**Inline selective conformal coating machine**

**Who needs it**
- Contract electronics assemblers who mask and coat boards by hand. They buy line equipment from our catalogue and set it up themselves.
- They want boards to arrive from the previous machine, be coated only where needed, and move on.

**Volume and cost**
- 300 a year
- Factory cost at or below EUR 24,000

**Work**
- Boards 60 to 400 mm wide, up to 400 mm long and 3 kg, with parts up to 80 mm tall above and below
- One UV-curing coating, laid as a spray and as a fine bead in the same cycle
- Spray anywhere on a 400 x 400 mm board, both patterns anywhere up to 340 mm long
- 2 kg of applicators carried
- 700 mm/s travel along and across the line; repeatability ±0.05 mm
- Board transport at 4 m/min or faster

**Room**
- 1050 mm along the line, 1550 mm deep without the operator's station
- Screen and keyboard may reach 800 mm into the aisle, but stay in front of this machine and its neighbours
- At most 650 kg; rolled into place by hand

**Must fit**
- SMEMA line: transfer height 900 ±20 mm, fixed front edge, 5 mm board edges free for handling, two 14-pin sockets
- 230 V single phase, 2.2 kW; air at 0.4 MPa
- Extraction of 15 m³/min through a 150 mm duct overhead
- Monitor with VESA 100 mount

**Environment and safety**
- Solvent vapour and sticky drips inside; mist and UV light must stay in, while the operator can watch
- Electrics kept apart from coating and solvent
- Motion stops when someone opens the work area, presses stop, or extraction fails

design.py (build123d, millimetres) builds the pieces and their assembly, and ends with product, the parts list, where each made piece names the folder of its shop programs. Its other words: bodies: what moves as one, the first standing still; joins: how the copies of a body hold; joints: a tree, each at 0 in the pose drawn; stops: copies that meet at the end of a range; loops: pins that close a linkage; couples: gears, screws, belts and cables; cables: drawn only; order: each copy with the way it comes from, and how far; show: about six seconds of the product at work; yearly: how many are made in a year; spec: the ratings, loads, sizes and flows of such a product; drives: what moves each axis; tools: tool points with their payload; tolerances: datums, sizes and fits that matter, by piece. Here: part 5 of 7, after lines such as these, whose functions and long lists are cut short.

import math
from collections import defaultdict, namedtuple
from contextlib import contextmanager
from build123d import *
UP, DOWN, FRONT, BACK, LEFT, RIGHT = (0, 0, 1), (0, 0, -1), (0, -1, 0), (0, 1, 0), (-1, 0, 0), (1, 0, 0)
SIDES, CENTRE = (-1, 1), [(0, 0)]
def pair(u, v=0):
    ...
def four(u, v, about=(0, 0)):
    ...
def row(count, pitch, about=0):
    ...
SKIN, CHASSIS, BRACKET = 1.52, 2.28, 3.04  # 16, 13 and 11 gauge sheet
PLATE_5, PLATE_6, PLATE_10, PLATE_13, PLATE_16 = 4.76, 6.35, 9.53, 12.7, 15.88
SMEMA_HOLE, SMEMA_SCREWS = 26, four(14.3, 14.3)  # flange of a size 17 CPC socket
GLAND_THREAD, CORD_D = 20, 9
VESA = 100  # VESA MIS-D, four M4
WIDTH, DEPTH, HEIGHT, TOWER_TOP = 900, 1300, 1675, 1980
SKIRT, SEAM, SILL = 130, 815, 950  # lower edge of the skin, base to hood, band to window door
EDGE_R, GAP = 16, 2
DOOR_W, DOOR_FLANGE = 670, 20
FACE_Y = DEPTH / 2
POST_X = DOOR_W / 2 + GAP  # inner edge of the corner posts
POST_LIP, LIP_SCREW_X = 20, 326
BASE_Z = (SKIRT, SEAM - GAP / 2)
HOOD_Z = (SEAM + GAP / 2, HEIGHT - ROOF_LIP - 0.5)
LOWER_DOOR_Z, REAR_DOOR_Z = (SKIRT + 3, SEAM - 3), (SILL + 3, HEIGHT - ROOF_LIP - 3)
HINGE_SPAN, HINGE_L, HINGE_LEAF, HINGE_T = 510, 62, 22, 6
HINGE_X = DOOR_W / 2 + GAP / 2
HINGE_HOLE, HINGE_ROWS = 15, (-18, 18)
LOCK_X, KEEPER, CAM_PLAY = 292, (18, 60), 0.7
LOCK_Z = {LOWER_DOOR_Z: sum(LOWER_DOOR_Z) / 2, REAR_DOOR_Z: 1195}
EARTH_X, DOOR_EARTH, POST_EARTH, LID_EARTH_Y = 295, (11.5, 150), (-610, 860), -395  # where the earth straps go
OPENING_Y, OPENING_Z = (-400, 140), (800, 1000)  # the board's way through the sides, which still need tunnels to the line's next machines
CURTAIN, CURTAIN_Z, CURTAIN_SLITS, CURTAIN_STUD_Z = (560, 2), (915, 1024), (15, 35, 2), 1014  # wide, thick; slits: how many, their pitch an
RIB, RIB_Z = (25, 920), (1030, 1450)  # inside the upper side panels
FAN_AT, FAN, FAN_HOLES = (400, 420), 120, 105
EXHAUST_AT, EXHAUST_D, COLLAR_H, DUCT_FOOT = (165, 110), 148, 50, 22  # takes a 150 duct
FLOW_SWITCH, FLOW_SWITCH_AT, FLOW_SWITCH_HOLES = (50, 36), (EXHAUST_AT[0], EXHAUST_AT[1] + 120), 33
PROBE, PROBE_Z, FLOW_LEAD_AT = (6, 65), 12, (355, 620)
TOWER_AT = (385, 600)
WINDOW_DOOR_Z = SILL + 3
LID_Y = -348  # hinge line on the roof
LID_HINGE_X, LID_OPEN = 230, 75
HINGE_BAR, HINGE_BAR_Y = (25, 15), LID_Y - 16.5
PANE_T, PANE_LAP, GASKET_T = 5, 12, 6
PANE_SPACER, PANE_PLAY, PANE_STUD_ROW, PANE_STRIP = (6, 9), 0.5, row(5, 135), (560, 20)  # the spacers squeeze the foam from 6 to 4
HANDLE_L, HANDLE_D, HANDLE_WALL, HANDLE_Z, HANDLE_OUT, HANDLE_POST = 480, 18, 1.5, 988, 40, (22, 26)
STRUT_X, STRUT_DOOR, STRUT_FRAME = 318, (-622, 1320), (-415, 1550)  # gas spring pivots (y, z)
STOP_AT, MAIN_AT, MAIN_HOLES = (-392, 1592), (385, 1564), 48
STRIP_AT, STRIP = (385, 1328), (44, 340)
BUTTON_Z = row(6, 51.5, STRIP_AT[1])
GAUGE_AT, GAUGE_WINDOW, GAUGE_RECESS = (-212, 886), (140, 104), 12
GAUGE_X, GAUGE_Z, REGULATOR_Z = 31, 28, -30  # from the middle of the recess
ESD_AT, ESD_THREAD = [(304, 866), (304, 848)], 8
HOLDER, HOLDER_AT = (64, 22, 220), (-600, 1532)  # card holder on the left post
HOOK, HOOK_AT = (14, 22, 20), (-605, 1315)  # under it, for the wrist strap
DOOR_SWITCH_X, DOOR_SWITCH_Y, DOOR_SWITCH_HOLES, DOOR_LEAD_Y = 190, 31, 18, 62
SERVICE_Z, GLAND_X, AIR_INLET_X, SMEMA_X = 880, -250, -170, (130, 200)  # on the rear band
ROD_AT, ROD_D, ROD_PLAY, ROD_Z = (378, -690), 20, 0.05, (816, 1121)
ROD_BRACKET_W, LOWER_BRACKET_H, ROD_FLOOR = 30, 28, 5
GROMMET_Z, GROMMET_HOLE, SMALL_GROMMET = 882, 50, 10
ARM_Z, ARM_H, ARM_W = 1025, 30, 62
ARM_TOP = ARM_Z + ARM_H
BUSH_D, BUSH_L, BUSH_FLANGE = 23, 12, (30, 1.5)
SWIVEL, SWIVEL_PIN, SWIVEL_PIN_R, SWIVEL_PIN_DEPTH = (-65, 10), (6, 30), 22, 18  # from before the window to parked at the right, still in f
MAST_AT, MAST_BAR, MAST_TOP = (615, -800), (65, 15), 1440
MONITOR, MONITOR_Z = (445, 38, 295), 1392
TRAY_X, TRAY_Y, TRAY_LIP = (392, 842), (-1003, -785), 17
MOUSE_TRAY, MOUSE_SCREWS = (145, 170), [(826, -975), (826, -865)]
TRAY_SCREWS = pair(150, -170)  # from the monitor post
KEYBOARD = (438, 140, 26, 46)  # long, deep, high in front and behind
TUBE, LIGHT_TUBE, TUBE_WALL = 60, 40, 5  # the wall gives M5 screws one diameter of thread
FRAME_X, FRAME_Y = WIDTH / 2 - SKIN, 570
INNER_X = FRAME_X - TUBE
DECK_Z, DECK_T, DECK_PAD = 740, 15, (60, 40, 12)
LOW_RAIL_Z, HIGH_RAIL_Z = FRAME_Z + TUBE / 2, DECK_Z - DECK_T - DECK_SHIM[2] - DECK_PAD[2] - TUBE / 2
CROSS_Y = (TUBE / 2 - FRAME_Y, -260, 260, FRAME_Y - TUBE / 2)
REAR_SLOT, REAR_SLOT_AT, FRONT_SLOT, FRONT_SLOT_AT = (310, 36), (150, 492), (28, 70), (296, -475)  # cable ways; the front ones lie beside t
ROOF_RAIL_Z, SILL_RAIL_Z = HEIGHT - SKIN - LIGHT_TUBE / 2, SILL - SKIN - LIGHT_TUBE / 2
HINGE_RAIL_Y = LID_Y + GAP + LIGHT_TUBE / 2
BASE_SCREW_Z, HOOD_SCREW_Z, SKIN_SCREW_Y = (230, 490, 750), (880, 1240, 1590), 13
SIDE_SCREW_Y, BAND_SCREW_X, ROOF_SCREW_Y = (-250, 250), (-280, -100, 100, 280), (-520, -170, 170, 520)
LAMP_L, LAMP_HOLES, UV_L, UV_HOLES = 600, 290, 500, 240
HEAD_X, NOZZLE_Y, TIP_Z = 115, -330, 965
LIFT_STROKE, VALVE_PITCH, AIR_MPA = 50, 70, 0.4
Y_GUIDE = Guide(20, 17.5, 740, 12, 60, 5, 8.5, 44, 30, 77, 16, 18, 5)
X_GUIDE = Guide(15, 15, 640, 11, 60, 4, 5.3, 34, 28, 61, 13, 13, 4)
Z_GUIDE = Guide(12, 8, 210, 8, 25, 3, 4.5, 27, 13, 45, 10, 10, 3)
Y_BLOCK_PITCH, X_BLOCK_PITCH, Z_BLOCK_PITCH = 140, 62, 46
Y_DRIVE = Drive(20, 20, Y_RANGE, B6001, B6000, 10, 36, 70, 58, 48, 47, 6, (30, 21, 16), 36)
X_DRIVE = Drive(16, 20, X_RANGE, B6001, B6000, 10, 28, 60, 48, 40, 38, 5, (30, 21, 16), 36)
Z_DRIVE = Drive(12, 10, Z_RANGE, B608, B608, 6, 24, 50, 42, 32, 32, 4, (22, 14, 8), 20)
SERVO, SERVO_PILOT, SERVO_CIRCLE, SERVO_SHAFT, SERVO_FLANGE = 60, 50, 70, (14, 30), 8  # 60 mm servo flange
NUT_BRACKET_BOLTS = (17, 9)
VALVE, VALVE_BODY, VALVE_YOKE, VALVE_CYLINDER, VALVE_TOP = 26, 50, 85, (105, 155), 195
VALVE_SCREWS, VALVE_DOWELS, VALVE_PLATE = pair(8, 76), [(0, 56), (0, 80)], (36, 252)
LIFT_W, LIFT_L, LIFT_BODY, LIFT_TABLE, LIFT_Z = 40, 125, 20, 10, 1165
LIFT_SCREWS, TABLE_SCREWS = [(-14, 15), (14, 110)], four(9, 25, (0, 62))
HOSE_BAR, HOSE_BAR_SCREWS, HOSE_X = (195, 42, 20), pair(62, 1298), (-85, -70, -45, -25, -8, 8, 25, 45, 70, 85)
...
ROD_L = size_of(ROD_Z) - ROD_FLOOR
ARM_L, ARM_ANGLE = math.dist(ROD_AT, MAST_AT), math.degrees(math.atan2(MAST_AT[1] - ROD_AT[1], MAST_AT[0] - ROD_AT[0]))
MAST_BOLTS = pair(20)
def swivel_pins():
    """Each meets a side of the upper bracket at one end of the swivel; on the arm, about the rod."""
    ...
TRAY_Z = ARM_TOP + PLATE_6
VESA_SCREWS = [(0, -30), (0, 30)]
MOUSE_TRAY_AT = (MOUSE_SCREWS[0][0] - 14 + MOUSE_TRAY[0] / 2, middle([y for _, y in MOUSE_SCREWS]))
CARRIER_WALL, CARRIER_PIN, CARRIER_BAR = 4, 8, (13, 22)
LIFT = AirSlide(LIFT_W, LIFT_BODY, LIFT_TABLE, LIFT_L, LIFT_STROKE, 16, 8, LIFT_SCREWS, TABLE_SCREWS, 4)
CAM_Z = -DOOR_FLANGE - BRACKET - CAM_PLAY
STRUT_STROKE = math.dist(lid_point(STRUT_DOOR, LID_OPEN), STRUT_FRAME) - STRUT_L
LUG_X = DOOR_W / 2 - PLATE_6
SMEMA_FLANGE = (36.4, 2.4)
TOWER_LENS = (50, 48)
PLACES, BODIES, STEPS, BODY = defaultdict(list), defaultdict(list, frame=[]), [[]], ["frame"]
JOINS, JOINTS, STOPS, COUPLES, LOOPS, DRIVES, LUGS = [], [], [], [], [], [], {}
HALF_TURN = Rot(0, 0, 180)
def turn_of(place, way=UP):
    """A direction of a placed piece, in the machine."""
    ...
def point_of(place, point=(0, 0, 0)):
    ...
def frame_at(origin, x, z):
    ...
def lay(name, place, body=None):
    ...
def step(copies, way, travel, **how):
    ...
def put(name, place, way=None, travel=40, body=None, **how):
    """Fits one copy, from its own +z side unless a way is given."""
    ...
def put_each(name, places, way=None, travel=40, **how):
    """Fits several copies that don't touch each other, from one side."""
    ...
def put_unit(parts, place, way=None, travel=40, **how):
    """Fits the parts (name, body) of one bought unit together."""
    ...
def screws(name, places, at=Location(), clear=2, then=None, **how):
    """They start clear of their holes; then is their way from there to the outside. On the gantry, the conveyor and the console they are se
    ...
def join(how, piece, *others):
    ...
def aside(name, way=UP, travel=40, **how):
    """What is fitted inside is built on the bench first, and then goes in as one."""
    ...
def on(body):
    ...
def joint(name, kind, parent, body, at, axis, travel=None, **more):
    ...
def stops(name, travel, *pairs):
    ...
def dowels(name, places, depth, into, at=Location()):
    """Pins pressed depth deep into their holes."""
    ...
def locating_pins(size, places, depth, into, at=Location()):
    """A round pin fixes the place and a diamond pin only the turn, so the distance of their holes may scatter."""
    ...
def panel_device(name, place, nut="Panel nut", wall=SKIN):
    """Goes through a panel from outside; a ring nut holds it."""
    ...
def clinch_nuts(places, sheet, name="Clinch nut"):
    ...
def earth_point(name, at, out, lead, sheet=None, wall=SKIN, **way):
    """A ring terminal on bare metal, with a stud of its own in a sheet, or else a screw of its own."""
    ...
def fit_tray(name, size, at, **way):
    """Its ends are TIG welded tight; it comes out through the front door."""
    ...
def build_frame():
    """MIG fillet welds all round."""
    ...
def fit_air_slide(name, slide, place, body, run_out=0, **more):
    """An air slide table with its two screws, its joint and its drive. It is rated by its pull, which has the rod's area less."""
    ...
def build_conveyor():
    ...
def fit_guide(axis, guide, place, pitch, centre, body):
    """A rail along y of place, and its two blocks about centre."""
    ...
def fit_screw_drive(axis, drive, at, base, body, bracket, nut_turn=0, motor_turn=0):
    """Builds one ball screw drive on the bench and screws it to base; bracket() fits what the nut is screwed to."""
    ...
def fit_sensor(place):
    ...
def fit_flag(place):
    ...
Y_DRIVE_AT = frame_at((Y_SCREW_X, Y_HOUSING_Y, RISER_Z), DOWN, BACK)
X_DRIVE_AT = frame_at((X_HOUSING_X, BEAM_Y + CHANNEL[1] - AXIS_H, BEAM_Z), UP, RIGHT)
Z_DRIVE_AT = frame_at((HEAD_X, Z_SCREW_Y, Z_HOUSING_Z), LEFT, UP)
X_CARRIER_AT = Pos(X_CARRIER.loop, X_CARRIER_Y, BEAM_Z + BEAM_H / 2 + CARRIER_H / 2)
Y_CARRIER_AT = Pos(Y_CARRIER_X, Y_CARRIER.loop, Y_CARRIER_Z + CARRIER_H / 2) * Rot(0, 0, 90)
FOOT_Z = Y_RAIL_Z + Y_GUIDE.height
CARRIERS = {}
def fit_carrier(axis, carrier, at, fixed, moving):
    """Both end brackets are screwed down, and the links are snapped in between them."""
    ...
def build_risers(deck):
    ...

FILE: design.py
def build_gantry(beams):
    for side, hand in zip(SIDES, ("Left", "Right")):
        x = side * RISER_X
        fit_guide("Y", Y_GUIDE, Pos(x, Y_RAIL_Y, Y_RAIL_Z), Y_BLOCK_PITCH, BRIDGE_Y - Y_RAIL_Y, "bridge")
        inner, inward = x - side * RISER_TUBE[0] / 2, (-side, 0, 0)
        put(hand + " Y cover", Pos(inner, Y_RAIL_Y, Y_COVER_Z[0]) * Rot(0, 0, 90 + 90 * side), inward)
        screws("Button screw M5x8", spots(inward, inner - side * SKIN, Y_COVER_SCREWS))
    for y in Y_SENSOR_Y:
        fit_sensor(frame_at((RISER_TUBE[0] / 2 - RISER_X + SKIN, y, Y_SENSOR_Z), DOWN, RIGHT))
    pins = fit_screw_drive("Y", Y_DRIVE, Y_DRIVE_AT, beams[-1], "bridge", lambda at, way, travel: put("Y nut bracket", at, way, travel), 90, 90)
    join("press", "Screw pad-1", *pins)
    with aside("carrier tray", RIGHT):
        tray = put("Carrier tray", Pos(RISER_OUTER, 0, Y_CARRIER_Z))
        clinch_nuts(spots(DOWN, Y_CARRIER_Z - CHASSIS, CARRIER_TRAY_NUTS), tray, "Small clinch nut")
    screws("Button screw M5x8", spots(RIGHT, RISER_OUTER + CHASSIS, CARRIER_TRAY_SCREWS))

    with on("bridge"):
        with aside("bridge", path=[[0, 0, 25], [-900, 0, 0]]):
            beam = put("Bridge beam", Pos(0, BEAM_Y, BEAM_Z))
            for side, hand in zip(SIDES, ("Left", "Right")):
                foot = Pos(side * RISER_X, BRIDGE_Y, FOOT_Z)
                locating_pins("5x16", spots(DOWN, PLATE_16, [(side * u, v) for u, v in FOOT_DOWELS]), 8, beam, foot)
                put(hand + " bridge foot", foot, DOWN)
                screws("Cap screw M5x25", spots(DOWN, 0, [(side * u, v) for u, v in FOOT_BOLTS]), foot)
            for side in SIDES:
                fit_guide("X", X_GUIDE, frame_at((0, BEAM_Y, BEAM_Z + side * X_RAIL_Z), UP, FRONT), X_BLOCK_PITCH, -HEAD_X, "carriage")
            for x in X_SENSOR_X:
                fit_sensor(Pos(x, BEAM_Y + X_SENSOR_Y, BEAM_Z + BEAM_H / 2) * Rot(0, 0, 90))
        for side in SIDES:
            screws("Cap screw M5x16", spots(UP, PLATE_16 - 5.5, block_holes(Y_GUIDE, Y_BLOCK_PITCH)), Pos(side * RISER_X, BRIDGE_Y, FOOT_Z))
        screws("Cap screw M5x25", spots(UP, FOOT_Z + PLATE_16, four(*NUT_BRACKET_BOLTS, (Y_SCREW_X, BRIDGE_Y + Y_NUT_OFFSET))))
        fit_screw_drive("X", X_DRIVE, X_DRIVE_AT, beam, "carriage", lambda at, way, travel: put("X nut bracket", at, way, travel))
        fit_flag(frame_at((-BRIDGE_FOOT_X[0], BRIDGE_Y, FOOT_Z + PLATE_16 - 1), FRONT, RIGHT))
        earth_point("bridge", (BEAM_EARTH[0], BEAM_Y + BEAM_D, BEAM_Z + BEAM_EARTH[1]), BACK, RIGHT)

    saddle_at = Pos(HEAD_X, SADDLE_Y, BEAM_Z)
    with on("carriage"):
        saddle = put("Saddle", saddle_at, FRONT)
        screws("Cap screw M4x12", spots(FRONT, SADDLE_SLOT[1] + 4.5, SADDLE_BLOCK_SCREWS), saddle_at)
        screws("Cap screw M5x20", spots(FRONT, SADDLE_SLOT[1], SADDLE_NUT_SCREWS), saddle_at)
        fit_flag(Pos(HEAD_X, X_FLAG_Y, BEAM_Z + SADDLE[1] / 2))
    with on("bridge"):
        put_each("Cover standoff", spots(FRONT, BEAM_Y, lower(X_COVER_SCREWS, -BEAM_Z)))
        put("X cover", Pos(0, BEAM_Y - X_STANDOFF - SKIN, BEAM_Z), FRONT)
        screws("Button screw M5x8", spots(FRONT, BEAM_Y - X_STANDOFF - SKIN, lower(X_COVER_SCREWS, -BEAM_Z)))

    slider_at, head = Pos(HEAD_X, Z_SCREW_Y, SLIDER_Z), Pos(HEAD_X, 0, 0)
    with on("carriage"):
        locating_pins("5x24", spots(FRONT, 0, SADDLE_DOWELS), 12, saddle, saddle_at)
        base = put("Z base", Pos(HEAD_X, Z_BASE_Y, BEAM_Z), FRONT)
        screws("Cap screw M6x16", spots(FRONT, 6.5 - Z_BASE_T, SADDLE_SCREWS), saddle_at)
        for side in SIDES:
            fit_guide("Z", Z_GUIDE, frame_at((HEAD_X + side * Z_RAIL_X, Z_BASE_Y, Z_RAIL_Z), RIGHT, FRONT), Z_BLOCK_PITCH, SLIDER_Z - Z_RAIL_Z, "head")
        fit_sensor(frame_at((HEAD_X + Z_RAIL_X, Z_BASE_Y, Z_SENSOR_Z), RIGHT, FRONT))
        fit_screw_drive("Z", Z_DRIVE, Z_DRIVE_AT, base, "head", lambda at, way, travel: put("Z slider", slider_at, way, travel), 0, 90)
        with on("head"):
            screws("Cap screw M3x12", spots(FRONT, SLIDER_BACK - SLIDER_GRIP, SLIDER_BLOCK_SCREWS), slider_at)
            put("Z flag", slider_at * Pos(Z_RAIL_X, 0, SLIDER_L / 2), FRONT, 60)
            screws("Button screw M3x6", spots(UP, SLIDER_L / 2 + SKIN, Z_FLAG_SCREWS), slider_at)
        cover = Pos(HEAD_X, Z_SCREW_Y - SERVO / 2, Z_HOUSING_Z)
        put("Z cover", cover, FRONT)
        screws("Button screw M4x8", spots(FRONT, -SKIN, Z_COVER_SCREWS), cover)
        for side in SIDES:
            put("Z side cover", Pos(HEAD_X + side * Z_BASE_W / 2, Z_BASE_Y, middle(Z_BASE_Z)) * Rot(0, 90 - 90 * side, 0), (side, 0, 0))
            screws("Button screw M4x8", spots((side, 0, 0), side * (Z_BASE_W / 2 + SKIN), [(Z_BASE_Y + Z_BASE_T / 2, z) for z in Z_SIDE_SCREW_Z]), head)
        top = Pos(HEAD_X, Z_BASE_Y, Z_BASE_Z[1])
        with aside("Z module's cap", path=[[0, 0, 3], [0, 80, 0]]):
            join("snap", put("Z cap", top), put("Small grommet", top * Pos(*Z_CAP_LEAD, SKIN), travel=10))
        screws("Button screw M4x8", spots(UP, SKIN, Z_CAP_SCREWS), top)
        with aside("hose mast", BACK):
            mast = put("Hose mast", Pos(HEAD_X, SADDLE_Y, MAST_Z[0]))
            clinch_nuts(spots(FRONT, SADDLE_Y, lower(CARRIER_ARM_SCREWS + BANK_SCREWS, 0, -HEAD_X)), mast, "Small clinch nut")
            join("snap", mast, put("Mast grommet", Pos(HEAD_X, SADDLE_Y + MAST_WINDOW_Y, MAST_Z[1]), travel=10))
        screws("Cap screw M5x14", spots(BACK, SADDLE_Y + BRACKET, MAST_SCREWS), head)
        earth_point("carriage", (HEAD_X + Z_BASE_EARTH[0], SADDLE_Y, Z_BASE_EARTH[1]), BACK, UP)
        with aside("carrier arm", BACK):
            arm = put("Carrier arm", Pos(HEAD_X + CARRIER_ARM_X, SADDLE_Y + BRACKET, CARRIER_ARM_Z))
            clinch_nuts(spots(DOWN, CARRIER_ARM_Z - BRACKET, CARRIER_ARM_NUTS), arm, "Small clinch nut")
        screws("Button screw M4x10", spots(BACK, SADDLE_Y + 2 * BRACKET, CARRIER_ARM_SCREWS), head)
        put("Solenoid bank", Pos(HEAD_X, SADDLE_Y + BRACKET, BANK_Z), BACK)
        screws("Button screw M4x10", spots(BACK, SADDLE_Y + BRACKET + 3, BANK_SCREWS), head)
    fit_carrier("y", Y_CARRIER, Y_CARRIER_AT, "frame", "bridge")
    fit_carrier("x", X_CARRIER, X_CARRIER_AT, "bridge", "carriage")

    with on("head"):
        locating_pins("5x16", spots(FRONT, -SLIDER_FRONT, SLIDER_DOWELS), 8, "Z slider-1", slider_at)
        put("Head plate", Pos(HEAD_X, HEAD_PLATE_Y, SLIDER_Z), FRONT)
        screws("Cap screw M5x14", spots(FRONT, HEAD_PLATE_Y + 5.5, lower(SLIDER_SCREWS, -SLIDER_Z)), head)
        with aside("hose bar", FRONT):
            comb = Pos(HEAD_X, HEAD_PLATE_Y, HOSE_BAR_Z)
            join("snap", put("Hose bar", comb), *put_each("Small grommet", [comb * hole for hole in spots(UP, 0, HOSE_HOLES.items())], travel=10))
        screws("Button screw M4x8", spots(FRONT, HEAD_PLATE_Y - SKIN, HOSE_BAR_SCREWS), head)
        for side, kind in zip(SIDES, ("Needle", "Spray")):
            tip, body = Pos(HEAD_X + side * VALVE_PITCH / 2, NOZZLE_Y, TIP_Z), kind.lower() + " lift"
            fit_air_slide("Lift", LIFT, tip * Pos(0, HEAD_PLATE_Y - NOZZLE_Y, LIFT_Z - TIP_Z), body)
            with on(body):
                with aside(kind.lower() + " valve plate", FRONT):
                    dowels("Dowel 3x10", spots(FRONT, VALVE / 2, VALVE_DOWELS), 6, put("Valve plate", tip * Pos(0, VALVE / 2, 0), FRONT), tip)
                screws("Cap screw M4x14", spots(FRONT, VALVE / 2, lower(TABLE_SCREWS, TIP_Z - LIFT_Z)), tip)
                put_unit([(kind + " valve", None), (kind + " cylinder", None)], tip, FRONT)
                screws("Cap screw M4x30", spots(FRONT, 2 - VALVE / 2, VALVE_SCREWS), tip)
    liner = put("Liner", Pos(0, RISER_Y[1], LINER_Z[0]), path=[[0, 22, 0], [850, 0, 0]])
    join("snap", liner, put("Hatch grommet", spots(BACK, RISER_Y[1] + SKIN, [HATCH_AT])[0], travel=10))
    screws("Button screw M5x8", spots(BACK, RISER_Y[1] + SKIN, [p for z in LINER_SCREW_Z for p in pair(RISER_X, z)]))


def build_electrics():
    put("DIN rail", Pos(0, PANEL_Y, DIN_Z), BACK)
    screws("Button screw M4x6", spots(BACK, PANEL_Y + 1, [(x, DIN_Z) for x in DIN_SCREW_X]))
    put("Wire duct", Pos(0, PANEL_Y, DUCT_Z), BACK)
    screws("Button screw M4x8", spots(BACK, PANEL_Y + 2, [(x, DUCT_Z) for x in DIN_SCREW_X]))
    for name, x in DIN_ROW:
        join("snap", put(name, Pos(x, PANEL_Y, DIN_Z), path=[[0, 40, 0], [0, 0, -10], [0, 300, 0]]), "DIN rail-1")
    for name, x in WALL_ROW:
        put(name, Pos(x, PANEL_Y, ROW_TOP), BACK)
    screws("Button screw M4x8", spots(BACK, PANEL_Y + 3, [p for device in WALL_ROW for p in wall_screws(*device)]))
    top = PANEL_Y - CHASSIS + IO_STANDOFF
    put("IO board", frame_at((IO_AT[0], top, IO_AT[1]), LEFT, BACK))
    screws("Button screw M3x6", spots(BACK, top + IO_BOARD[2], IO_SCREWS))
    for name, a, b in (("frame", -1, 1), ("to panel door", 1, 1), ("to front door", -1, -1)):
        earth_point(name, (a * EARTH_X, b * FRAME_Y, HIGH_RAIL_Z), (0, b, 0), DOWN)
    inner = FRAME_Y - LIGHT_TUBE / 2
    for name, y, z, lead in (("to control post", -inner, SILL_RAIL_Z, RIGHT), ("to rear door", inner, ROOF_RAIL_Z, BACK), ("to window door", HINGE_RAIL_Y, ROOF_RAIL_Z, FRONT)):
        earth_point(name, (EARTH_X, y, z - LIGHT_TUBE / 2), DOWN, lead, path=[[0, 0, -30], [0, math.copysign(400, y), 0]])
    for name, (x, z), holes, side in (("Air unit", AIR_UNIT_AT, AIR_UNIT_SCREWS, -1), ("Solenoid bank", STOP_BANK_AT, STOP_BANK_SCREWS, 1)):
        face = AIR_PLATE_Y + side * PLATE_5 / 2
        put(name, Pos(x, face, z), (0, side, 0))
        screws("Button screw M4x8", spots((0, side, 0), face + side * 3, holes))
    tray = fit_tray("Drip tray", DRIP_TRAY, Pos(0, DRIP_TRAY_Y, PANEL_Z), path=[[0, 0, 5], [0, -480, 0]])
    vessels = {name: at for name, (_, _, at) in TANKS.items()} | {"Waste bottle": WASTE_AT}
    join("rests", tray, "Floor-1", *[put(name, Pos(*at, PANEL_Z + SKIN), path=[[0, 0, DRIP_TRAY[2] + 5], [0, -500, 0]]) for name, at in vessels.items()])
    lamp = frame_at((-ROOF_RAIL_X, 0, ROOF_RAIL_Z - LIGHT_TUBE / 2), BACK, DOWN)
    strip = frame_at((0, LIGHT_TUBE - FRAME_Y, SILL_RAIL_Z), RIGHT, BACK)
    for name, place, holes in (("White lamp", lamp, LAMP_HOLES), ("UV strip", strip, UV_HOLES)):
        put(name, place)
        screws("Button screw M4x8", spots(UP, 2, pair(holes)), place)


def front(points, y=0):
    """Places on the cabinet's front, y behind it."""
    return spots(FRONT, y - FACE_Y, points)


def fit_hinge(place, body, length=10):
    """Both leaves are screwed down, into clinch nuts or into the hinge rail and the hinge bar."""
    leaves = put_unit([("Fixed leaf", "frame"), ("Moving leaf", body)], place, turn_of(place, FRONT))
    for side, part in zip(SIDES, ("frame", body)):
        with on(part):
            screws(f"Sunk screw M5x{length}", spots(FRONT, 0, [(side * HINGE_HOLE, z) for z in HINGE_ROWS]), place)
    return leaves


def fit_door_switch(band, turn):
    switch = (DOOR_SWITCH_X, DOOR_SWITCH_Y - FACE_Y)
    join("snap", band, put("Small grommet", turn * Pos(DOOR_SWITCH_X, DOOR_LEAD_Y - FACE_Y, SILL), travel=10))
    put("Door switch", turn * Pos(*switch, SILL))
    screws("Button screw M4x8", spots(DOWN, SILL - SKIN, lower(pair(DOOR_SWITCH_HOLES), -switch[1], -switch[0])), turn)


def fit_door_magnet(at):
    put("Door magnet", at * Pos(DOOR_SWITCH_X, ACTUATOR_SCREWS[0][1], SKIN), turn_of(at, BACK))
    screws("Button screw M3x6", spots(DOWN, 0, ACTUATOR_SCREWS), at)


def fit_service_door(name, piece, heights, turn, keeper):
    z, out, lock = middle(heights), turn_of(turn, FRONT), name + " lock"
    with on(name), aside(name, out):
        door = put(piece, turn * frame_at((0, -FACE_Y, z), RIGHT, BACK))
        clinch_nuts([turn * p for p in spots(BACK, SKIN - FACE_Y, [(HINGE_HOLE - HINGE_X, v) for v in hinge_rows(heights)])], door)
        at = turn * front([(LOCK_X, LOCK_Z[heights])])[0]
        housing, spindle = put_unit([("Lock housing", name), ("Lock spindle", lock)], at, travel=35)
        put("Panel nut", at * Pos(0, 0, -SKIN) * Rot(180, 0, 0))
        earth_point(name, point_of(turn, (SKIN - DOOR_W / 2, DOOR_EARTH[0] - FACE_Y, z + DOOR_EARTH[1])), turn_of(turn, RIGHT), DOWN, door)
        if heights is REAR_DOOR_Z:
            fit_door_magnet(turn * Pos(0, -FACE_Y, heights[0]))
        elif name == "front door":  # its magnet hangs under the upper flange
            top = Pos(0, -FACE_Y, heights[1])
            put("Door magnet", top * Pos(DOOR_SWITCH_X, ACTUATOR_SCREWS[0][1], -SKIN) * Rot(180, 0, 0), BACK)
            screws("Button screw M3x6", spots(UP, 0, ACTUATOR_SCREWS), top)
    with on(lock):
        way_in = [turn_of(turn, move) for move in ((0, 10, 0), (-140, 0, 0), (0, 120, 0))]
        put("Lock cam", at * Pos(0, 0, CAM_Z), path=way_in)
        put("Button screw M4x8", at * spots(DOWN, CAM_Z - 3, CENTRE)[0], path=way_in)
    for hinge_z in row(2, HINGE_SPAN, z):
        leaves = fit_hinge(turn * Pos(-HINGE_X, -FACE_Y - HINGE_T, hinge_z), name)
    joint(name, "hinge", "frame", name, point_of(turn, (-HINGE_X, -FACE_Y - HINGE_T, z)), DOWN, (0, 180), after={lock: 90})
    stops(name, (0, 180), (door, keeper), leaves)
    joint(lock, "hinge", name, lock, point_of(at), out, (0, 90), holds_by=[housing, spindle])
    stops(lock, (0, 90), (housing, spindle), (housing, spindle))


@contextmanager
def corner(piece, side, heights, turn, screw_z, lip_z):
    """A corner post is dressed on the bench, hung on the frame and screwed from the side and through its lip."""
    with aside(f"{piece.lower()} {len(PLACES[piece]) + 1}", turn_of(turn, FRONT), 130):
        yield put(piece, turn * Pos(0, -FACE_Y, heights[0]))
    screws("Button screw M5x8", spots((side, 0, 0), side * WIDTH / 2, [(CROSS_Y[0] - SKIN_SCREW_Y, z) for z in screw_z]), turn)
    screws("Button screw M5x8", spots(FRONT, -FRAME_Y - SKIN, [(side * LIP_SCREW_X, z) for z in lip_z]), turn)


def service_opening(name, level, door, heights, door_z, turn, screw_z, lip_z):
    """A hinge post and a lock post with its keeper; returns what fit_service_door needs for the door between them."""
    with corner(level + " hinge post", -1, heights, turn, screw_z, lip_z) as post:
        clinch_nuts([turn * p for p in spots(BACK, SKIN - FACE_Y, [(-HINGE_X - HINGE_HOLE, z) for z in hinge_rows(door_z)])], post)
    with corner(level + " lock post", 1, heights, turn, screw_z, lip_z) as post:
        keeper = put("Door keeper", turn * Pos(POST_X, DOOR_FLANGE - FACE_Y, LOCK_Z[door_z]), turn_of(turn, LEFT))
        join("weld", post, keeper)
    return name, door, door_z, turn, keeper


def build_cabinet():
    here, hood = Location(), (HOOD_SCREW_Z, (SILL_RAIL_Z,))
    doors = [service_opening(name, "Lower", "Lower door", BASE_Z, LOWER_DOOR_Z, turn, BASE_SCREW_Z, (LOW_RAIL_Z, HIGH_RAIL_Z)) for name, turn in (("front door", here), ("panel door", HALF_TURN))]
    doors.append(service_opening("rear door", "Upper", "Rear door", HOOD_Z, REAR_DOOR_Z, HALF_TURN, *hood))
    with corner("Stop post", -1, HOOD_Z, here, *hood) as post:
        join("weld", post, put("Card holder", Pos(-WIDTH / 2, *HOLDER_AT), LEFT), put("Strap hook", Pos(-WIDTH / 2, *HOOK_AT), LEFT))  # spot welds
        put("Stop legend", front([STOP_AT])[0])
        panel_device("Stop button", front([STOP_AT], -SKIN)[0], wall=2 * SKIN)
        buffers = [put("Door buffer", spots(BACK, -FRAME_Y - SKIN, [(-LIP_SCREW_X - 2, BUFFER_Z)])[0], FRONT)]
        join("glue", post, buffers[0])
    with corner("Control post", 1, HOOD_Z, here, *hood) as post:
        put("Button strip", front([STRIP_AT])[0])
        for k, z in enumerate(BUTTON_Z[::-1]):
            panel_device("Lit button" if k < 2 else "Push button", front([(STRIP_AT[0], z)], -SKIN)[0], wall=2 * SKIN)
        put("Main switch", front([MAIN_AT], SKIN)[0], BACK, 60)
        put_unit([("Switch plate", None), ("Switch knob", None)], front([MAIN_AT])[0])
        screws("Cap screw M4x14", front(four(MAIN_HOLES / 2, MAIN_HOLES / 2, MAIN_AT), -5.5))
        join("snap", post, put("Grommet", front([(ROD_AT[0], GROMMET_Z)])[0]))
        buffers.append(put("Door buffer", spots(BACK, -FRAME_Y - SKIN, [(LIP_SCREW_X + 2, BUFFER_Z)])[0], FRONT))
        join("glue", post, buffers[1])
        put("Backing plate", Pos(0, SKIN - FACE_Y, HOOD_Z[0]), BACK)
        fit_console_hinge()
        screws("Cap screw M6x16", spots(BACK, SKIN + PLATE_5 - FACE_Y, ROD_SCREWS))
        earth_point("control post", (POST_X + SKIN, *POST_EARTH), RIGHT, BACK, post)

    with aside("gauge band", FRONT, 130):
        panel = put("Gauge band", Pos(0, -FACE_Y, BAND_Z[0]))
        back = front([GAUGE_AT], SKIN + GAUGE_RECESS)[0]
        join("weld", panel, put("Gauge pan", back, BACK, 130))  # TIG tacks
        for x, _ in pair(GAUGE_X):
            put_unit([("Gauge case", None), ("Gauge dial", None)], back * Pos(x, GAUGE_Z, SKIN), travel=55)
            put("Gauge nut", back * Pos(x, GAUGE_Z, 0) * Rot(180, 0, 0))
            put("Regulator", back * Pos(x, REGULATOR_Z, 0), BACK)
            put("Regulator nut", back * Pos(x, REGULATOR_Z, SKIN))
        for place in front(ESD_AT):
            panel_device("ESD socket", place, "Socket nut")
        fit_door_switch(panel, here)
        put("Door switch", Pos(DOOR_SWITCH_X, DOOR_SWITCH_Y - FACE_Y, BAND_Z[0]) * Rot(180, 0, 0))  # for the front door below
        screws("Button screw M4x8", spots(UP, BAND_Z[0] + SKIN, lower(pair(DOOR_SWITCH_HOLES, DOOR_SWITCH_Y - FACE_Y), 0, -DOOR_SWITCH_X)))
    with aside("service band", BACK, 130):
        panel = put("Service band", HALF_TURN * Pos(0, -FACE_Y, BAND_Z[0]))
        gland, inlet, *sockets = [HALF_TURN * place for place in front([(x, SERVICE_Z) for x in (GLAND_X, AIR_INLET_X, *SMEMA_X)])]
        panel_device("Cable gland", gland, "Gland nut")
        panel_device("Air inlet", inlet)
        put_each("SMEMA socket", sockets)
        for place in sockets:
            screws("Button screw M3x10", spots(UP, SMEMA_FLANGE[1], SMEMA_SCREWS), place)
            put_each("Flange nut", [place * p for p in spots(DOWN, -SKIN, SMEMA_SCREWS)], travel=25)
        fit_door_switch(panel, HALF_TURN)
    screws("Button screw M5x8", spots(UP, SILL, [(x, side * (FACE_Y - BAND_SCREW_Y)) for side in SIDES for x in BAND_SCREW_X]))
    join("rests", fit_tray("Spill pan", PAN, Pos(0, PAN_Y, DECK_Z), path=[[0, 0, 1], [0, -800, 0]]), "Deck-1")
    for door in doors:
        fit_service_door(*door)

    with aside("roof", travel=30):
        roof = put("Roof", Pos(0, 0, HEIGHT))
        for k, (a, b) in enumerate(((1, 1), (-1, 1), (-1, -1), (1, -1))):
            join("weld", roof, put("Ball corner", Pos(a * (WIDTH / 2 - EDGE_R), b * (FACE_Y - EDGE_R), HEIGHT - EDGE_R) * Rot(0, 0, 90 * k)))  # TIG, dressed flush
        join("weld", roof, put("Exhaust collar", Pos(*EXHAUST_AT, HEIGHT)))
        lenses = [lay(colour + " lens", Pos(*TOWER_AT, TOWER_TOP - k * TOWER_LENS[1])) for k, colour in enumerate(("Red", "Amber", "Green"), 1)]
        step([lay("Tower pole", Pos(*TOWER_AT, HEIGHT)), *lenses], UP, 20)
        put("Panel nut", Pos(*TOWER_AT, HEIGHT - SKIN) * Rot(180, 0, 0))
        join("snap", roof, put("Small grommet", Pos(*FLOW_LEAD_AT, HEIGHT), travel=10))
        clinch_nuts(spots(DOWN, HEIGHT - SKIN, FLOW_SWITCH_SCREWS), roof, "Small clinch nut")
        put("Exhaust switch", Pos(*FLOW_SWITCH_AT, HEIGHT), BACK, 70)
        screws("Button screw M4x8", spots(UP, HEIGHT + 3, FLOW_SWITCH_SCREWS))
    screws("Button screw M5x8", spots(UP, HEIGHT, ROOF_SCREWS))
    with aside("exhaust duct", travel=50):
        duct = put("Exhaust duct", Pos(*EXHAUST_AT, HEIGHT))
        clip = put("Duct clip", Pos(*EXHAUST_AT, HEIGHT + DUCT_FOOT + 10), DOWN)
    join("press", duct, "Exhaust collar-1")  # the duct slides on, and the clip's worm draws it onto the collar
    join("clamp", duct, clip)
    build_window_door(buffers)
    for side, hand in zip(SIDES, ("Left", "Right")):
        out, skin = (side, 0, 0), side * WIDTH / 2
        with aside(hand.lower() + " lower side", out):
            put("Lower side panel", Pos(skin - side * SKIN / 2, 0, BASE_Z[0]))
            put("Fan", spots((-side, 0, 0), side * FRAME_X, [FAN_AT])[0])  # it blows in
            put_each("Fan screw", spots(out, skin, four(FAN_HOLES / 2, FAN_HOLES / 2, FAN_AT)), travel=15)
        screws("Button screw M5x8", spots(out, skin, LOWER_SIDE_SCREWS))
        with aside(hand.lower() + " upper side", out):
            panel = put(hand + " side panel", Pos(skin, 0, HOOD_Z[0]))
            join("weld", panel, *put_each("Panel rib", [Pos(side * FRAME_X, 0, z) * Rot(0, 0, 90 + 90 * side) for z in RIB_Z], (-side, 0, 0)))  # spot welds
            inward, face = (-side, 0, 0), FRAME_X - CURTAIN[1]
            join("press", panel, *put_each("Pane stud", spots(inward, skin, CURTAIN_STUDS), out, 18))
            put("Strip curtain", Pos(side * (face + CURTAIN[1] / 2), middle(OPENING_Y), CURTAIN_STUD_Z), inward)
            put("Pane retainer", Pos(side * face, middle(OPENING_Y), CURTAIN_STUD_Z) * Rot(0, 0, 90 * side), inward)
            put_each("Pane nut", spots(inward, side * (face - SKIN), CURTAIN_STUDS), travel=16)
        screws("Button screw M5x8", spots(out, skin, UPPER_SIDE_SCREWS))

def build_window_door(buffers):
    name, at, axis = "window door", Pos(0, -FACE_Y, WINDOW_DOOR_Z), (0, LID_Y, HEIGHT + HINGE_T)
    with on(name), aside(name, FRONT, 330):
        door = put("Window door", at)
        cheeks = [put("Door cheek", at * Pos(side * (LUG_X + PLATE_6 / 2), 0, 0), (side, 0, 0)) for side in SIDES]
        join("weld", door, *cheeks)  # TIG stitches
        join("press", door, *put_each("Pane stud", [at * p for p in spots(BACK, 0, PANE_STUDS)], FRONT, 18))
        join("weld", put("Hinge bar", Pos(0, HINGE_BAR_Y, HEIGHT - SKIN), DOWN), door, *cheeks)
        earth_point(name, (EARTH_X, LID_EARTH_Y, HEIGHT - SKIN), DOWN, FRONT, door)
        with aside("handle", FRONT):
            put("Handle bar", frame_at((0, -FACE_Y - HANDLE_OUT, HANDLE_Z), BACK, RIGHT))
            for side, (x, _) in zip(SIDES, HANDLE_SCREWS):
                put("Handle post", Pos(x, -FACE_Y, HANDLE_Z) * Rot(0, 90 + 90 * side, 0), (side, 0, 0))
        put_each("Handle backing", [at * Pos(x, SKIN, z) for x, z in HANDLE_SCREWS], BACK)
        screws("Button screw M6x16", spots(BACK, SKIN + BRACKET, HANDLE_SCREWS), at)
        fit_door_magnet(at)
        back = SKIN + PANE_SPACER[1]
        put_each("Pane spacer", [at * p for p in spots(BACK, SKIN, PANE_STUDS)], travel=20)
        put("Window gasket", at * Pos(0, SKIN, PANE_Z), BACK)
        put("Window pane", at * Pos(0, back - PANE_T, PANE_Z), BACK)
        put_each("Pane retainer", [at * Pos(0, back, PANE_Z) * Rot(0, 90 * k, 0) * Pos(0, 0, (PANE_STUD_Z, PANE_STUD_X)[k % 2]) for k in range(4)], BACK)
        put_each("Pane nut", [at * p for p in spots(BACK, back + SKIN, PANE_STUDS)], travel=10)
    for side in SIDES:
        fit_hinge(frame_at((side * LID_HINGE_X, *axis[1:]), FRONT, RIGHT), name, 14)
    along = Vector(0, *STRUT_DOOR) - Vector(0, *STRUT_FRAME)
    for side, hand in zip(SIDES, ("left", "right")):
        tube_body, rod_body, root = hand + " strut", hand + " strut rod", (side * STRUT_X, *STRUT_FRAME)
        strut = put_unit([("Strut tube", tube_body), ("Strut rod", rod_body)], frame_at(root, (side, 0, 0), along), path=[[-side * 40, 0, 0], [0, 150, 0], [side * 250, 0, 0]])
        pins = spots((-side, 0, 0), side * LUG_X, [STRUT_FRAME, STRUT_DOOR])
        put("Strut pin", pins[0], path=[[-side * 30, 0, 0], [0, 0, -150], [side * 250, 0, 0]])
        put("Strut pin", pins[1], body=name, path=[[-side * 30, 0, 0], [0, 150, 0], [side * 250, 0, 0]])
        joint(tube_body, "hinge", "frame", tube_body, root, LEFT)
        joint(rod_body, "slide", tube_body, rod_body, root, tuple(along.normalized()), (0, STRUT_STROKE))
        LOOPS.append({"between": [rod_body, name], "at": [side * STRUT_X, *STRUT_DOOR], "axis": list(LEFT)})
    # Shut, the door's weight (27 N m) outdoes the gas springs (16 N m); from 15 degrees on they lift it, and hold it open with 46 against 37 N m, besides their friction stop.
    joint(name, "hinge", "frame", name, axis, LEFT, (0, LID_OPEN), holds_by=strut)
    stops(name, (0, LID_OPEN), (cheeks[0], buffers[0]), strut)


def fit_console_hinge():
    """Everything is threaded on the rod on the bench, where the two brackets shut it in."""
    arm_at, collar = Pos(*ROD_AT, ARM_Z) * Rot(0, 0, ARM_ANGLE), Pos(*ROD_AT, ARM_Z - BUSH_FLANGE[1] - COLLAR[1]) * HALF_TURN
    brackets = [Pos(*ROD_AT, middle(heights)) for heights in ROD_BRACKETS]
    set_screws = [at * spots(FRONT, -ROD_BRACKET_W / 2, CENTRE)[0] for at in brackets]
    with aside("console hinge", FRONT):
        put("Lower rod bracket", brackets[0])
        put("Console rod", Pos(*ROD_AT, ROD_Z[1] - ROD_L / 2))
        put("Set screw M5x5", set_screws[0], travel=8)
        put("Shaft collar", collar, travel=120)
        put("Set screw M6x6", collar * spots(BACK, COLLAR[0] / 2, [(0, COLLAR[1] / 2)])[0], travel=8)
        with on("console"), aside("console arm", travel=105):
            arm = put("Console arm", arm_at)
            bushes = [put("Flanged bush", place, travel=15) for place in (Pos(*ROD_AT, ARM_TOP), Pos(*ROD_AT, ARM_Z) * Rot(180, 0, 0))]
            join("press", arm, *bushes)
            pins = dowels("Swivel pin", spots(UP, ARM_H, swivel_pins()), SWIVEL_PIN_DEPTH, arm, arm_at)
        washer = put("Wave washer", Pos(*ROD_AT, ARM_TOP + BUSH_FLANGE[1]), travel=70)
        upper = put("Upper rod bracket", brackets[1], travel=70)
        put("Set screw M5x5", set_screws[1], travel=8)
    joint("console", "hinge", "frame", "console", (*ROD_AT, ARM_Z), UP, SWIVEL, holds_by=[washer, bushes[0]])
    stops("console", SWIVEL, (pins[0], upper), (pins[1], upper))


def build_console():
    mast = Pos(*MAST_AT, TRAY_Z)
    with on("console"):
        with aside("keyboard tray"):
            put("Tray support", mast)
            tray = put("Keyboard tray", mast)
            screws("Button screw M4x8", spots(UP, CHASSIS, TRAY_SCREWS), mast)
            pad = put("Mouse tray", Pos(*MOUSE_TRAY_AT, ARM_TOP), DOWN)
            screws("Button screw M4x8", spots(DOWN, ARM_TOP - BRACKET, MOUSE_SCREWS))
        put("Monitor post", mast * Pos(0, 0, CHASSIS))
        screws("Cap screw M8x50", spots(DOWN, ARM_Z - TRAY_Z, MAST_BOLTS), mast)
        face = MAST_AT[1] - MAST_BAR[1] / 2
        with aside("monitor", FRONT):
            put_unit([("Monitor", None), ("Screen", None)], spots(FRONT, face - PLATE_6, [(MAST_AT[0], MONITOR_Z)])[0])
            put("VESA plate", Pos(MAST_AT[0], face, MONITOR_Z), BACK)
            screws("Cap screw M4x14", spots(BACK, face, four(VESA / 2, VESA / 2, (MAST_AT[0], MONITOR_Z))))
        screws("Cap screw M5x20", spots(BACK, face + MAST_BAR[1], lower(VESA_SCREWS, -MONITOR_Z, -MAST_AT[0])))
        join("rests", put("Keyboard", Pos(middle(TRAY_X), KEYBOARD_Y, TRAY_Z + CHASSIS)), tray)
        join("rests", put("Mouse", Pos(*MOUSE_AT, ARM_TOP)), pad)


KEYBOARD_Y, MOUSE_AT = TRAY_Y[0] + 6 + KEYBOARD[1] / 2, (885, -935)
RISERS = build_risers(build_frame())
build_conveyor()
build_gantry(RISERS)
build_electrics()
build_cabinet()
build_console()


# ================================================================ cables and hoses
CABLES, BEND = [], 3  # bends, in diameters
POWER, MOTOR, SIGNAL, DC, EARTH, AIR, FLUID = "black rubber", "#2a2c2e rubber", "#6d7175 plastic", "#2c4fa0 plastic", "#9dbb2e plastic", "#1f2622 plastic", "#e8eae2 plastic"
INLET, BREAKER, MAINS, CONTROL_BREAKER, CONTACTOR_1, CONTACTOR_2, RELAY, SUPPLY, RAIL_24, FRONT_DRIVER, REAR_DRIVER, WIDTH_DRIVER = DIN_ROW
FILTER, X_AMPLIFIER, Z_AMPLIFIER, Y_AMPLIFIER, CONTROLLER, COMPUTER = WALL_ROW
AMPLIFIERS = (X_AMPLIFIER, Z_AMPLIFIER, Y_AMPLIFIER)
SIDE_WAY_X, SIDE_WAY_Z, LAYER = SIDE_ENTRY_AT[0], 635, 10  # through the panel's entries, and on to the front in layers, tied under the frame's rails
REAR_WAY_Y, SLOT_X, HOSE_Z = REAR_SLOT_AT[1], FRONT_SLOT_AT[0], BAY_TOP + 4.5  # hoses keep out of the bay: they lie on the right side rail
PLUG_Y = PANEL_Y + IO_STANDOFF + 9


def to(x=None, y=None, z=None):
    """A corner that keeps the coordinates it doesn't give."""
    return x, y, z


def mark(body, point, way):
    return [body, [round(c, 2) for c in point], [round(c, 3) + 0.0 for c in way]]


def cable(d, finish, *way):
    """The way is a row of corners, which are rounded. A name hands the cable over to that body, and up to there it hangs free."""
    legs, last, through = [("frame", [])], (0, 0, 0), []
    for item in way:
        if isinstance(item, str):
            legs.append((item, []))
        else:
            last = [old if new is None else new for old, new in zip(last, item)]
            legs[-1][1].append(Vector(last))
    for body, points in (leg for leg in legs if leg[1]):
        ways = [(b - a).normalized() for a, b in zip(points, points[1:])]
        through.append(mark(body, points[0], ways[0]))
        for point, before, after in zip(points[1:], ways, ways[1:]):
            cut = BEND * d * math.tan(math.radians(before.get_angle(after)) / 2)
            through += [mark(body, point - before * cut, before), mark(body, point + after * cut, after)]
        through.append(mark(body, points[-1], ways[-1]))
    CABLES.append({"d": d, "finish": finish, "through": through})


def terminal(device, u, depth):
    """On the face that looks at the wire duct."""
    name, x = device
    return [(x + u, PANEL_Y + depth, DIN_Z - DIN_DEVICES[name][1] / 2 if name in DIN_DEVICES else ROW_TOP)]


def socket(device, k, u=0):
    """One of the three on a device's face, from the lowest up."""
    _, h, depth = WALL_DEVICES[device[0]]
    return device[1] + u, PANEL_Y + depth - 3, ROW_TOP + row(3, h / 3.5, -h / 2)[k]


def io_plug(name, u=0, depth=None):
    x, z = IO_PLUGS[name]
    return [(round(IO_AT[0] - x, -1) + u, PLUG_Y, IO_AT[1] + z)] + ([to(y=PANEL_Y + depth)] if depth else [])


def ducted(start):
    """Into the wire duct, where the wires lie in four layers."""
    return [*start, to(z=DUCT_Z + row(4, 4)[len(CABLES) % 4])]


def wire(d, finish, start, end):
    x, y, z = end[0]
    cable(d, finish, *ducted(start), *([to(x, y), to(z=z)] if len(end) == 1 else [to(x, end[1][1]), to(z=z), to(y=y)]))


def side_way(start, side, layer, u=0):
    """Out of the duct's end and up to a layer of the side's entry."""
    return [*ducted(start), to(x=side * (SIDE_WAY_X + u), y=PANEL_Y + DUCT[1] - 4 - LAYER * layer), to(z=SIDE_WAY_Z - LAYER * layer)]


def front_way(start, side, layer, u, y):
    """Along one side, to below the deck's front slot."""
    return [*side_way(start, side, layer, u), to(y=y), to(x=side * SLOT_X)]


def behind_liner(y, x, z):
    """Up through the deck's rear slot and across; those that go furthest lie lowest."""
    return [to(y=y), to(z=DECK_Z + 90 + FRAME_X - abs(x)), to(x=x), to(z=z)]


def through_carrier(axis, lane, moving):
    """lane: across the carrier, and above its middle at the fixed end."""
    u, v = lane
    carrier, links = CARRIERS[axis]
    at = X_CARRIER_AT if axis == "x" else Y_CARRIER_AT
    way = [point_of(at, (carrier.low * CARRIER_LINK + CARRIER_BAR[0], u, v))]
    for name, place in links:
        way += [name, *[point_of(place, (x, u, -v)) for x in CARRIER_BAR]]
    return way + [moving, point_of(at, (carrier.high * CARRIER_LINK + CARRIER_BAR[0], u, CARRIER_RISE - v))]


def rear_slot(lane):
    """From the bay to the mouth of the Y carrier."""
    u, v = lane
    return behind_liner(REAR_WAY_Y - 6 + v, Y_CARRIER_X - u, Y_CARRIER_AT.position.Z + v)


def side_rail(lane, x):
    """Under the deck to the side rail, along it, and up to the mouth of the Y carrier."""
    u, v = lane
    return [to(x=x), to(y=RIB[1] / 2 + 8 + v), to(z=DECK_Z + 20), to(x=Y_CARRIER_X - u, z=DECK_Z + 200), to(z=Y_CARRIER_AT.position.Z + v)]


def to_bridge(lane, level=0):
    """Through the Y carrier to the top of the beam."""
    return [*through_carrier("y", lane, "bridge"), to(y=BRIDGE_Y + BRIDGE_FOOT_L / 2 + 32 + lane[1]), to(z=level or X_CARRIER_AT.position.Z + lane[1])]


def to_carriage(lane):
    return [*to_bridge(lane), to(y=X_CARRIER_Y + lane[0]), *through_carrier("x", lane, "carriage")]


def lug(name):
    """Where the wire enters a ring terminal."""
    return point_of(LUGS[name], (0, 20, 3.5))


def wire_earth():
    cable(4, EARTH, *terminal(INLET, 10, 11), lug("panel"))
    x, y, z = lug("frame")
    cable(4, EARTH, *ducted(terminal(INLET, -10, 12)), to(x=x + 40), to(y=y), to(x=x, z=z - 60), to(z=z))
    x, y, z = lug("control post")
    cable(4, EARTH, lug("to control post"), to(x=x), to(z=z), to(y=y))
    for door in ("front door", "panel door", "rear door"):
        (x, y, z), start = lug(door), lug("to " + door)
        cable(4, EARTH, start, *([to(y=start[1] + 17)] if door == "rear door" else []), to(z=z - 40), door, (x, y, z - 40), to(z=z))
    x, y, z = lug("window door")
    cable(4, EARTH, lug("to window door"), to(y=LID_Y - 22), to(z=z - 70), "window door", (x, y - 30, z - 70), to(z=z), to(y=y))
    (x, y, z), lane = lug("bridge"), (6.4, 4)
    cable(4, EARTH, *ducted(terminal(INLET, -10, 24)), to(x=INLET[1] - 50), *rear_slot(lane), *to_bridge(lane, z), to(y=y), to(x=x))
    (x, y, z), lane = lug("carriage"), (2.2, 4)
    cable(4, EARTH, *ducted(terminal(INLET, -10, 30)), to(x=INLET[1] - 56), *rear_slot(lane), *to_carriage(lane), to(x=x + 30), to(x=x, y=y, z=z + 45), to(z=z))


def wire_panel():
    cable(CORD_D, POWER, (CORD_AT[0], FACE_Y + 250, CORD_D / 2), to(y=FACE_Y + 70), to(z=SERVICE_Z), to(y=CORD_AT[1]), to(z=DIN_Z), to(x=INLET[1], y=440), to(y=PANEL_Y + DIN_DEVICES[INLET[0]][2]))
    for u, start in ((5, terminal(INLET, -10, 40)), (-5, terminal(BREAKER, 10, 30))):
        cable(8, POWER, *side_way(start, 1, 4, u), to(y=-FRAME_Y - 42), to(z=MAIN_AT[1] - 30))
    trunk = [(BREAKER, -10, FILTER, 10, 47), (FILTER, -20, MAINS, 0, 14), (MAINS, -10, CONTACTOR_1, 20, 14), (CONTACTOR_1, 0, CONTACTOR_2, 0, 14), (MAINS, 10, CONTROL_BREAKER, 0, 23)]
    trunk += [(CONTACTOR_2, -20, amplifier, 20, 61 - 9 * k) for k, amplifier in enumerate(AMPLIFIERS)]
    low_volts = [(SUPPLY, -10, RAIL_24, 40, 14), (RAIL_24, 30, CONTACTOR_1, -10, 23), (CONTACTOR_1, 10, CONTACTOR_2, 10, 23), (CONTACTOR_2, -10, RAIL_24, 30, 32)]
    for finish, links in ((POWER, trunk), (DC, low_volts)):
        for start, u, end, v, depth in links:
            wire(8, finish, terminal(start, u, depth), terminal(end, v, depth))
    for load, depth in ((SUPPLY, 41), (COMPUTER, 49)):
        wire(7, POWER, terminal(CONTROL_BREAKER, -10, depth), terminal(load, 20, depth))
    for k, driver in enumerate((FRONT_DRIVER, REAR_DRIVER, WIDTH_DRIVER)):
        wire(6, DC, terminal(RAIL_24, -40, 13 + 7 * k), terminal(driver, 10, 13 + 7 * k))
        wire(4, SIGNAL, terminal(CONTROLLER, -20, 52 + 4 * k), terminal(driver, 0, 52 + 4 * k))
    for k, amplifier in enumerate(AMPLIFIERS):
        wire(4, DC, terminal(RAIL_24, 0, 32 + 5 * k), terminal(amplifier, -10, 32 + 5 * k))  # control supply
        wire(5, SIGNAL, terminal(RELAY, 20, 64 + 6 * k), terminal(amplifier, 0, 64 + 6 * k))  # quick stop and safe torque off
    wire(4, DC, terminal(RAIL_24, -10, 36), terminal(Z_AMPLIFIER, -20, 58))  # brake supply
    wire(5, SIGNAL, terminal(RAIL_24, -30, 42), io_plug("OUTPUTS", 10, 48))
    wire(4, SIGNAL, terminal(RELAY, -10, 54), io_plug("INPUTS", 10, 54))
    wire(4, DC, terminal(RAIL_24, 20, 40), terminal(RELAY, -10, 40))
    wire(4, DC, terminal(RAIL_24, 10, 12), terminal(CONTROLLER, -10, 12))
    wire(4, DC, terminal(RAIL_24, -20, 42), io_plug("24V", 0, 42))
    for contactor, depth in ((CONTACTOR_1, 72), (CONTACTOR_2, 34)):
        wire(5, DC, terminal(RELAY, 10, depth), terminal(contactor, 20, depth))  # coil and mirror contact
    wire(4, SIGNAL, terminal(CONTROLLER, 0, 76), io_plug("BUS", 0, 76))
    for k, (start, end) in enumerate(zip((COMPUTER, CONTROLLER, Y_AMPLIFIER, Z_AMPLIFIER), (CONTROLLER, Y_AMPLIFIER, Z_AMPLIFIER, X_AMPLIFIER))):
        x, y, z = socket(end, 0, -6)
        cable(4, SIGNAL, socket(start, 0, 6), to(y=REAR_WAY_Y - 18), to(x=x, z=z), to(y=y))
    for side in SIDES:
        cable(4, DC, *ducted(terminal(RAIL_24, -10 + 10 * side, 14)), to(x=side * 400), to(y=FAN_AT[0], z=FAN_AT[1] + 100), to(x=side * (FRAME_X - 12)), to(z=FAN_AT[1] + FAN / 2))


def wire_cabinet():
    cable(5, SIGNAL, *side_way(terminal(RELAY, 0, 66), -1, 0), to(y=-FRAME_Y - 14), to(x=STOP_AT[0], z=STOP_AT[1]), to(y=-FACE_Y + 43.5))
    cable(4, SIGNAL, *side_way(terminal(RELAY, 0, 60), 1, 2, -7), to(y=-535), to(x=290), to(y=DOOR_LEAD_Y - FACE_Y), to(z=SILL - 60), to(x=DOOR_SWITCH_X), to(z=SILL + 13), to(y=DOOR_SWITCH_Y - FACE_Y + 7))
    cable(4, SIGNAL, *ducted(terminal(RELAY, 0, 48)), to(x=SWITCH_LEAD_AT[0]), to(y=SWITCH_LEAD_AT[1]), to(z=SILL + 13), to(y=FACE_Y - DOOR_SWITCH_Y - 7))
    cable(4, SIGNAL, *ducted(terminal(RELAY, -20, 76)), to(x=FLOW_LEAD_AT[0] - 45), to(y=430), to(x=FLOW_LEAD_AT[0], y=520), to(y=FLOW_LEAD_AT[1]), to(z=HEIGHT + 18),
          to(y=FLOW_SWITCH_AT[1]), to(x=FLOW_SWITCH_AT[0] + FLOW_SWITCH[0] / 2))
    for k, z in enumerate(BUTTON_Z):
        u, layer = row(3, 7)[k % 3], 1 - k // 3
        start = terminal(RELAY, 10, 78) if k == 3 else io_plug("INPUTS", 10 + 10 * layer, 66 + 4 * (k % 3))  # the third from the top resets the safety relay
        cable(4, SIGNAL, *side_way(start, 1, layer, u), to(y=-FRAME_Y - 16 - 8 * layer), to(z=DECK_Z), to(x=STRIP_AT[0] + 0.7 * u, z=SILL), to(z=z), to(y=-FACE_Y + 28.5))
    for k, (x, z) in enumerate(ESD_AT):
        cable(4, EARTH, *side_way(terminal(INLET, 0, 36 + 6 * k), 1, 2, 7 * k), to(y=-545 - 10 * k), to(x=x - 7 + 7 * k), to(y=-FRAME_Y - 26 - 8 * k), to(x=x, z=z), to(y=-FACE_Y + 18))
    cable(5, SIGNAL, *io_plug("OUTPUTS", 20), to(y=440), to(z=SIDE_WAY_Z), to(x=SIDE_WAY_X), to(y=TOWER_AT[1]), to(x=TOWER_AT[0], z=HIGH_RAIL_Z), to(z=HEIGHT - 14))
    for k, leads in enumerate(SMEMA_LEADS):  # each socket has a relay's contact, and an input for the neighbour's
        for (x, y), start in zip(leads, (io_plug("SMEMA", 5 - 10 * k), io_plug("INPUTS", 25 - 50 * k))):
            cable(5, SIGNAL, *start, to(y=530 + 8 * k), to(x=x), to(y=y), to(z=SERVICE_Z), to(y=FACE_Y - 24))
    cable(4, DC, *io_plug("OUTPUTS", -20), to(y=455), to(z=ROW_TOP), to(x=18), *behind_liner(REAR_WAY_Y + 4, -RISER_X - 15, ROOF_RAIL_Z - 35), to(x=-ROOF_RAIL_X, y=400), to(y=LAMP_HOLES - 10))
    cable(4, DC, *front_way(io_plug("OUTPUTS", -10, 60), -1, 1, 0, -482), to(z=870), to(x=-200, y=LIGHT_TUBE - FRAME_Y + 4), to(z=SILL_RAIL_Z - 10))
    face = AIR_PLATE_Y - PLATE_5 / 2
    cable(4, SIGNAL, *side_way(io_plug("INPUTS", 0, 40), 1, 3, 8), to(y=face - 31), to(x=AIR_UNIT_AT[0] + 42), to(z=AIR_UNIT_AT[1] - 38))
    cable(5, SIGNAL, *side_way(terminal(RAIL_24, -30, 26), 1, 3, -8), to(y=-440), to(x=STOP_BANK_AT[0] - 7), to(z=STOP_BANK_AT[1]), to(y=face + PLATE_5 + BANK[1]))

    post = MAST_AT[1] + MAST_BAR[1] / 2  # the console's leads rise behind its post

    def up_the_post(x):
        return [to(x=x, y=post + 7, z=TRAY_Z + 110), to(z=MONITOR_Z - 125), to(x=x + 85, y=post + 14, z=MONITOR_Z - 80), to(y=post - MAST_BAR[1] - PLATE_6)]

    for k, start in enumerate((terminal(COMPUTER, 30, 26), terminal(CONTROL_BREAKER, 10, 32))):
        (x, y), lane = ROD_AT, MAST_AT[0] - 8 + 9 * k
        grommet = [to(z=GROMMET_Z - 70), to(x=x + 6 - 4 * k, z=GROMMET_Z - 14 + 8 * k), (x + 14 - 3 * k, -FACE_Y - 12, GROMMET_Z + 6 + 8 * k)]
        under_the_arm = [(x + 30 + 3 * k, y - 2 + 7 * k, ARM_Z - 60), (x + 70, y - 30 + 8 * k, ARM_Z - 12), to(x=lane, y=post + 38), to(z=TRAY_Z + 50)]
        cable(7, POWER, *side_way(start, 1, 5, 4.5 - 9 * k), to(y=-FRAME_Y - 60 + 6 * k), *grommet, "console", *under_the_arm, *up_the_post(lane))
    cable(4, POWER, "console", (MAST_AT[0] + 70, KEYBOARD_Y + KEYBOARD[1] / 2, TRAY_Z + 40), to(y=post + 20), to(x=MAST_AT[0] + 12), to(z=TRAY_Z + 70), *up_the_post(MAST_AT[0] + 12))
    cable(4, POWER, "console", (MOUSE_AT[0], MOUSE_AT[1] + 54, ARM_TOP + 6), to(y=post + 26), to(x=MAST_AT[0] + 20, z=TRAY_Z + 20), to(z=TRAY_Z + 70), *up_the_post(MAST_AT[0] + 20))


def wire_conveyor():
    line = FRONT_STAND_Y - 41
    for k, x in enumerate(BOARD_SENSOR_X):
        sensor = Pos(x, BOARD_Y - TOP_LINE, RAIL_Z[1]) * SENSOR_AT
        end = point_of(sensor, (-BOARD_SENSOR[0] / 2, BOARD_SENSOR[1] / 2, BOARD_SENSOR[2] / 2))
        cable(4, SIGNAL, *front_way(io_plug("INPUTS", -20, 40 + 5 * k), -1, 2, 7 - 7 * k, -470 + 8 * k), to(z=856 - 5 * k), to(y=line), to(x=x), to(z=RAIL_Z[1]), end)
    cable(7, MOTOR, *front_way(terminal(FRONT_DRIVER, -10, 70), 1, 3, 0, -465), to(z=CHAIN_DRIVE[1]), to(x=CHAIN_DRIVE[0] + GEARMOTOR / 2 - 3))
    hatch_x, hatch_z = HATCH_AT
    cable(4, SIGNAL, socket(CONTROLLER, 1, 12), to(y=448), to(z=ROW_TOP + 15), to(x=hatch_x - 18), to(y=REAR_WAY_Y + 10), to(z=hatch_z), to(y=420), to(x=-STAND_X + 10, z=HOME_Z), to(x=-STAND_X, y=360), to(y=HOME_Y + HOME_L))
    cable(6, MOTOR, *ducted(terminal(WIDTH_DRIVER, -10, 40)), to(x=hatch_x), to(y=REAR_WAY_Y + 10), to(z=hatch_z), to(y=440), to(y=STEPPER_Y + 55, z=CROSS_Z), to(x=WIDTH_SCREW_X - STEPPER / 2))
    motor, x, over = BOARD_Y + BOARD_W + RAIL_WEB[1] + PLATE_6 + 70, INNER_X + 11, CROSS_Z + 27  # its lead lies in a loop that rolls on the side rail as the conveyor's rail moves
    cable(7, MOTOR, *ducted(terminal(REAR_DRIVER, -10, 76)), to(x=SLOT_X - 6), to(y=REAR_WAY_Y + 8), to(z=DECK_Z + 30), to(x=x), to(y=420), to(y=300, z=HOSE_Z), to(y=motor - 150), to(z=CROSS_Z - 20),
          "rear rail", (x, motor - 150, CROSS_Z), to(z=over), to(y=motor), to(x=CHAIN_DRIVE[0] + GEARMOTOR / 2 - 4))
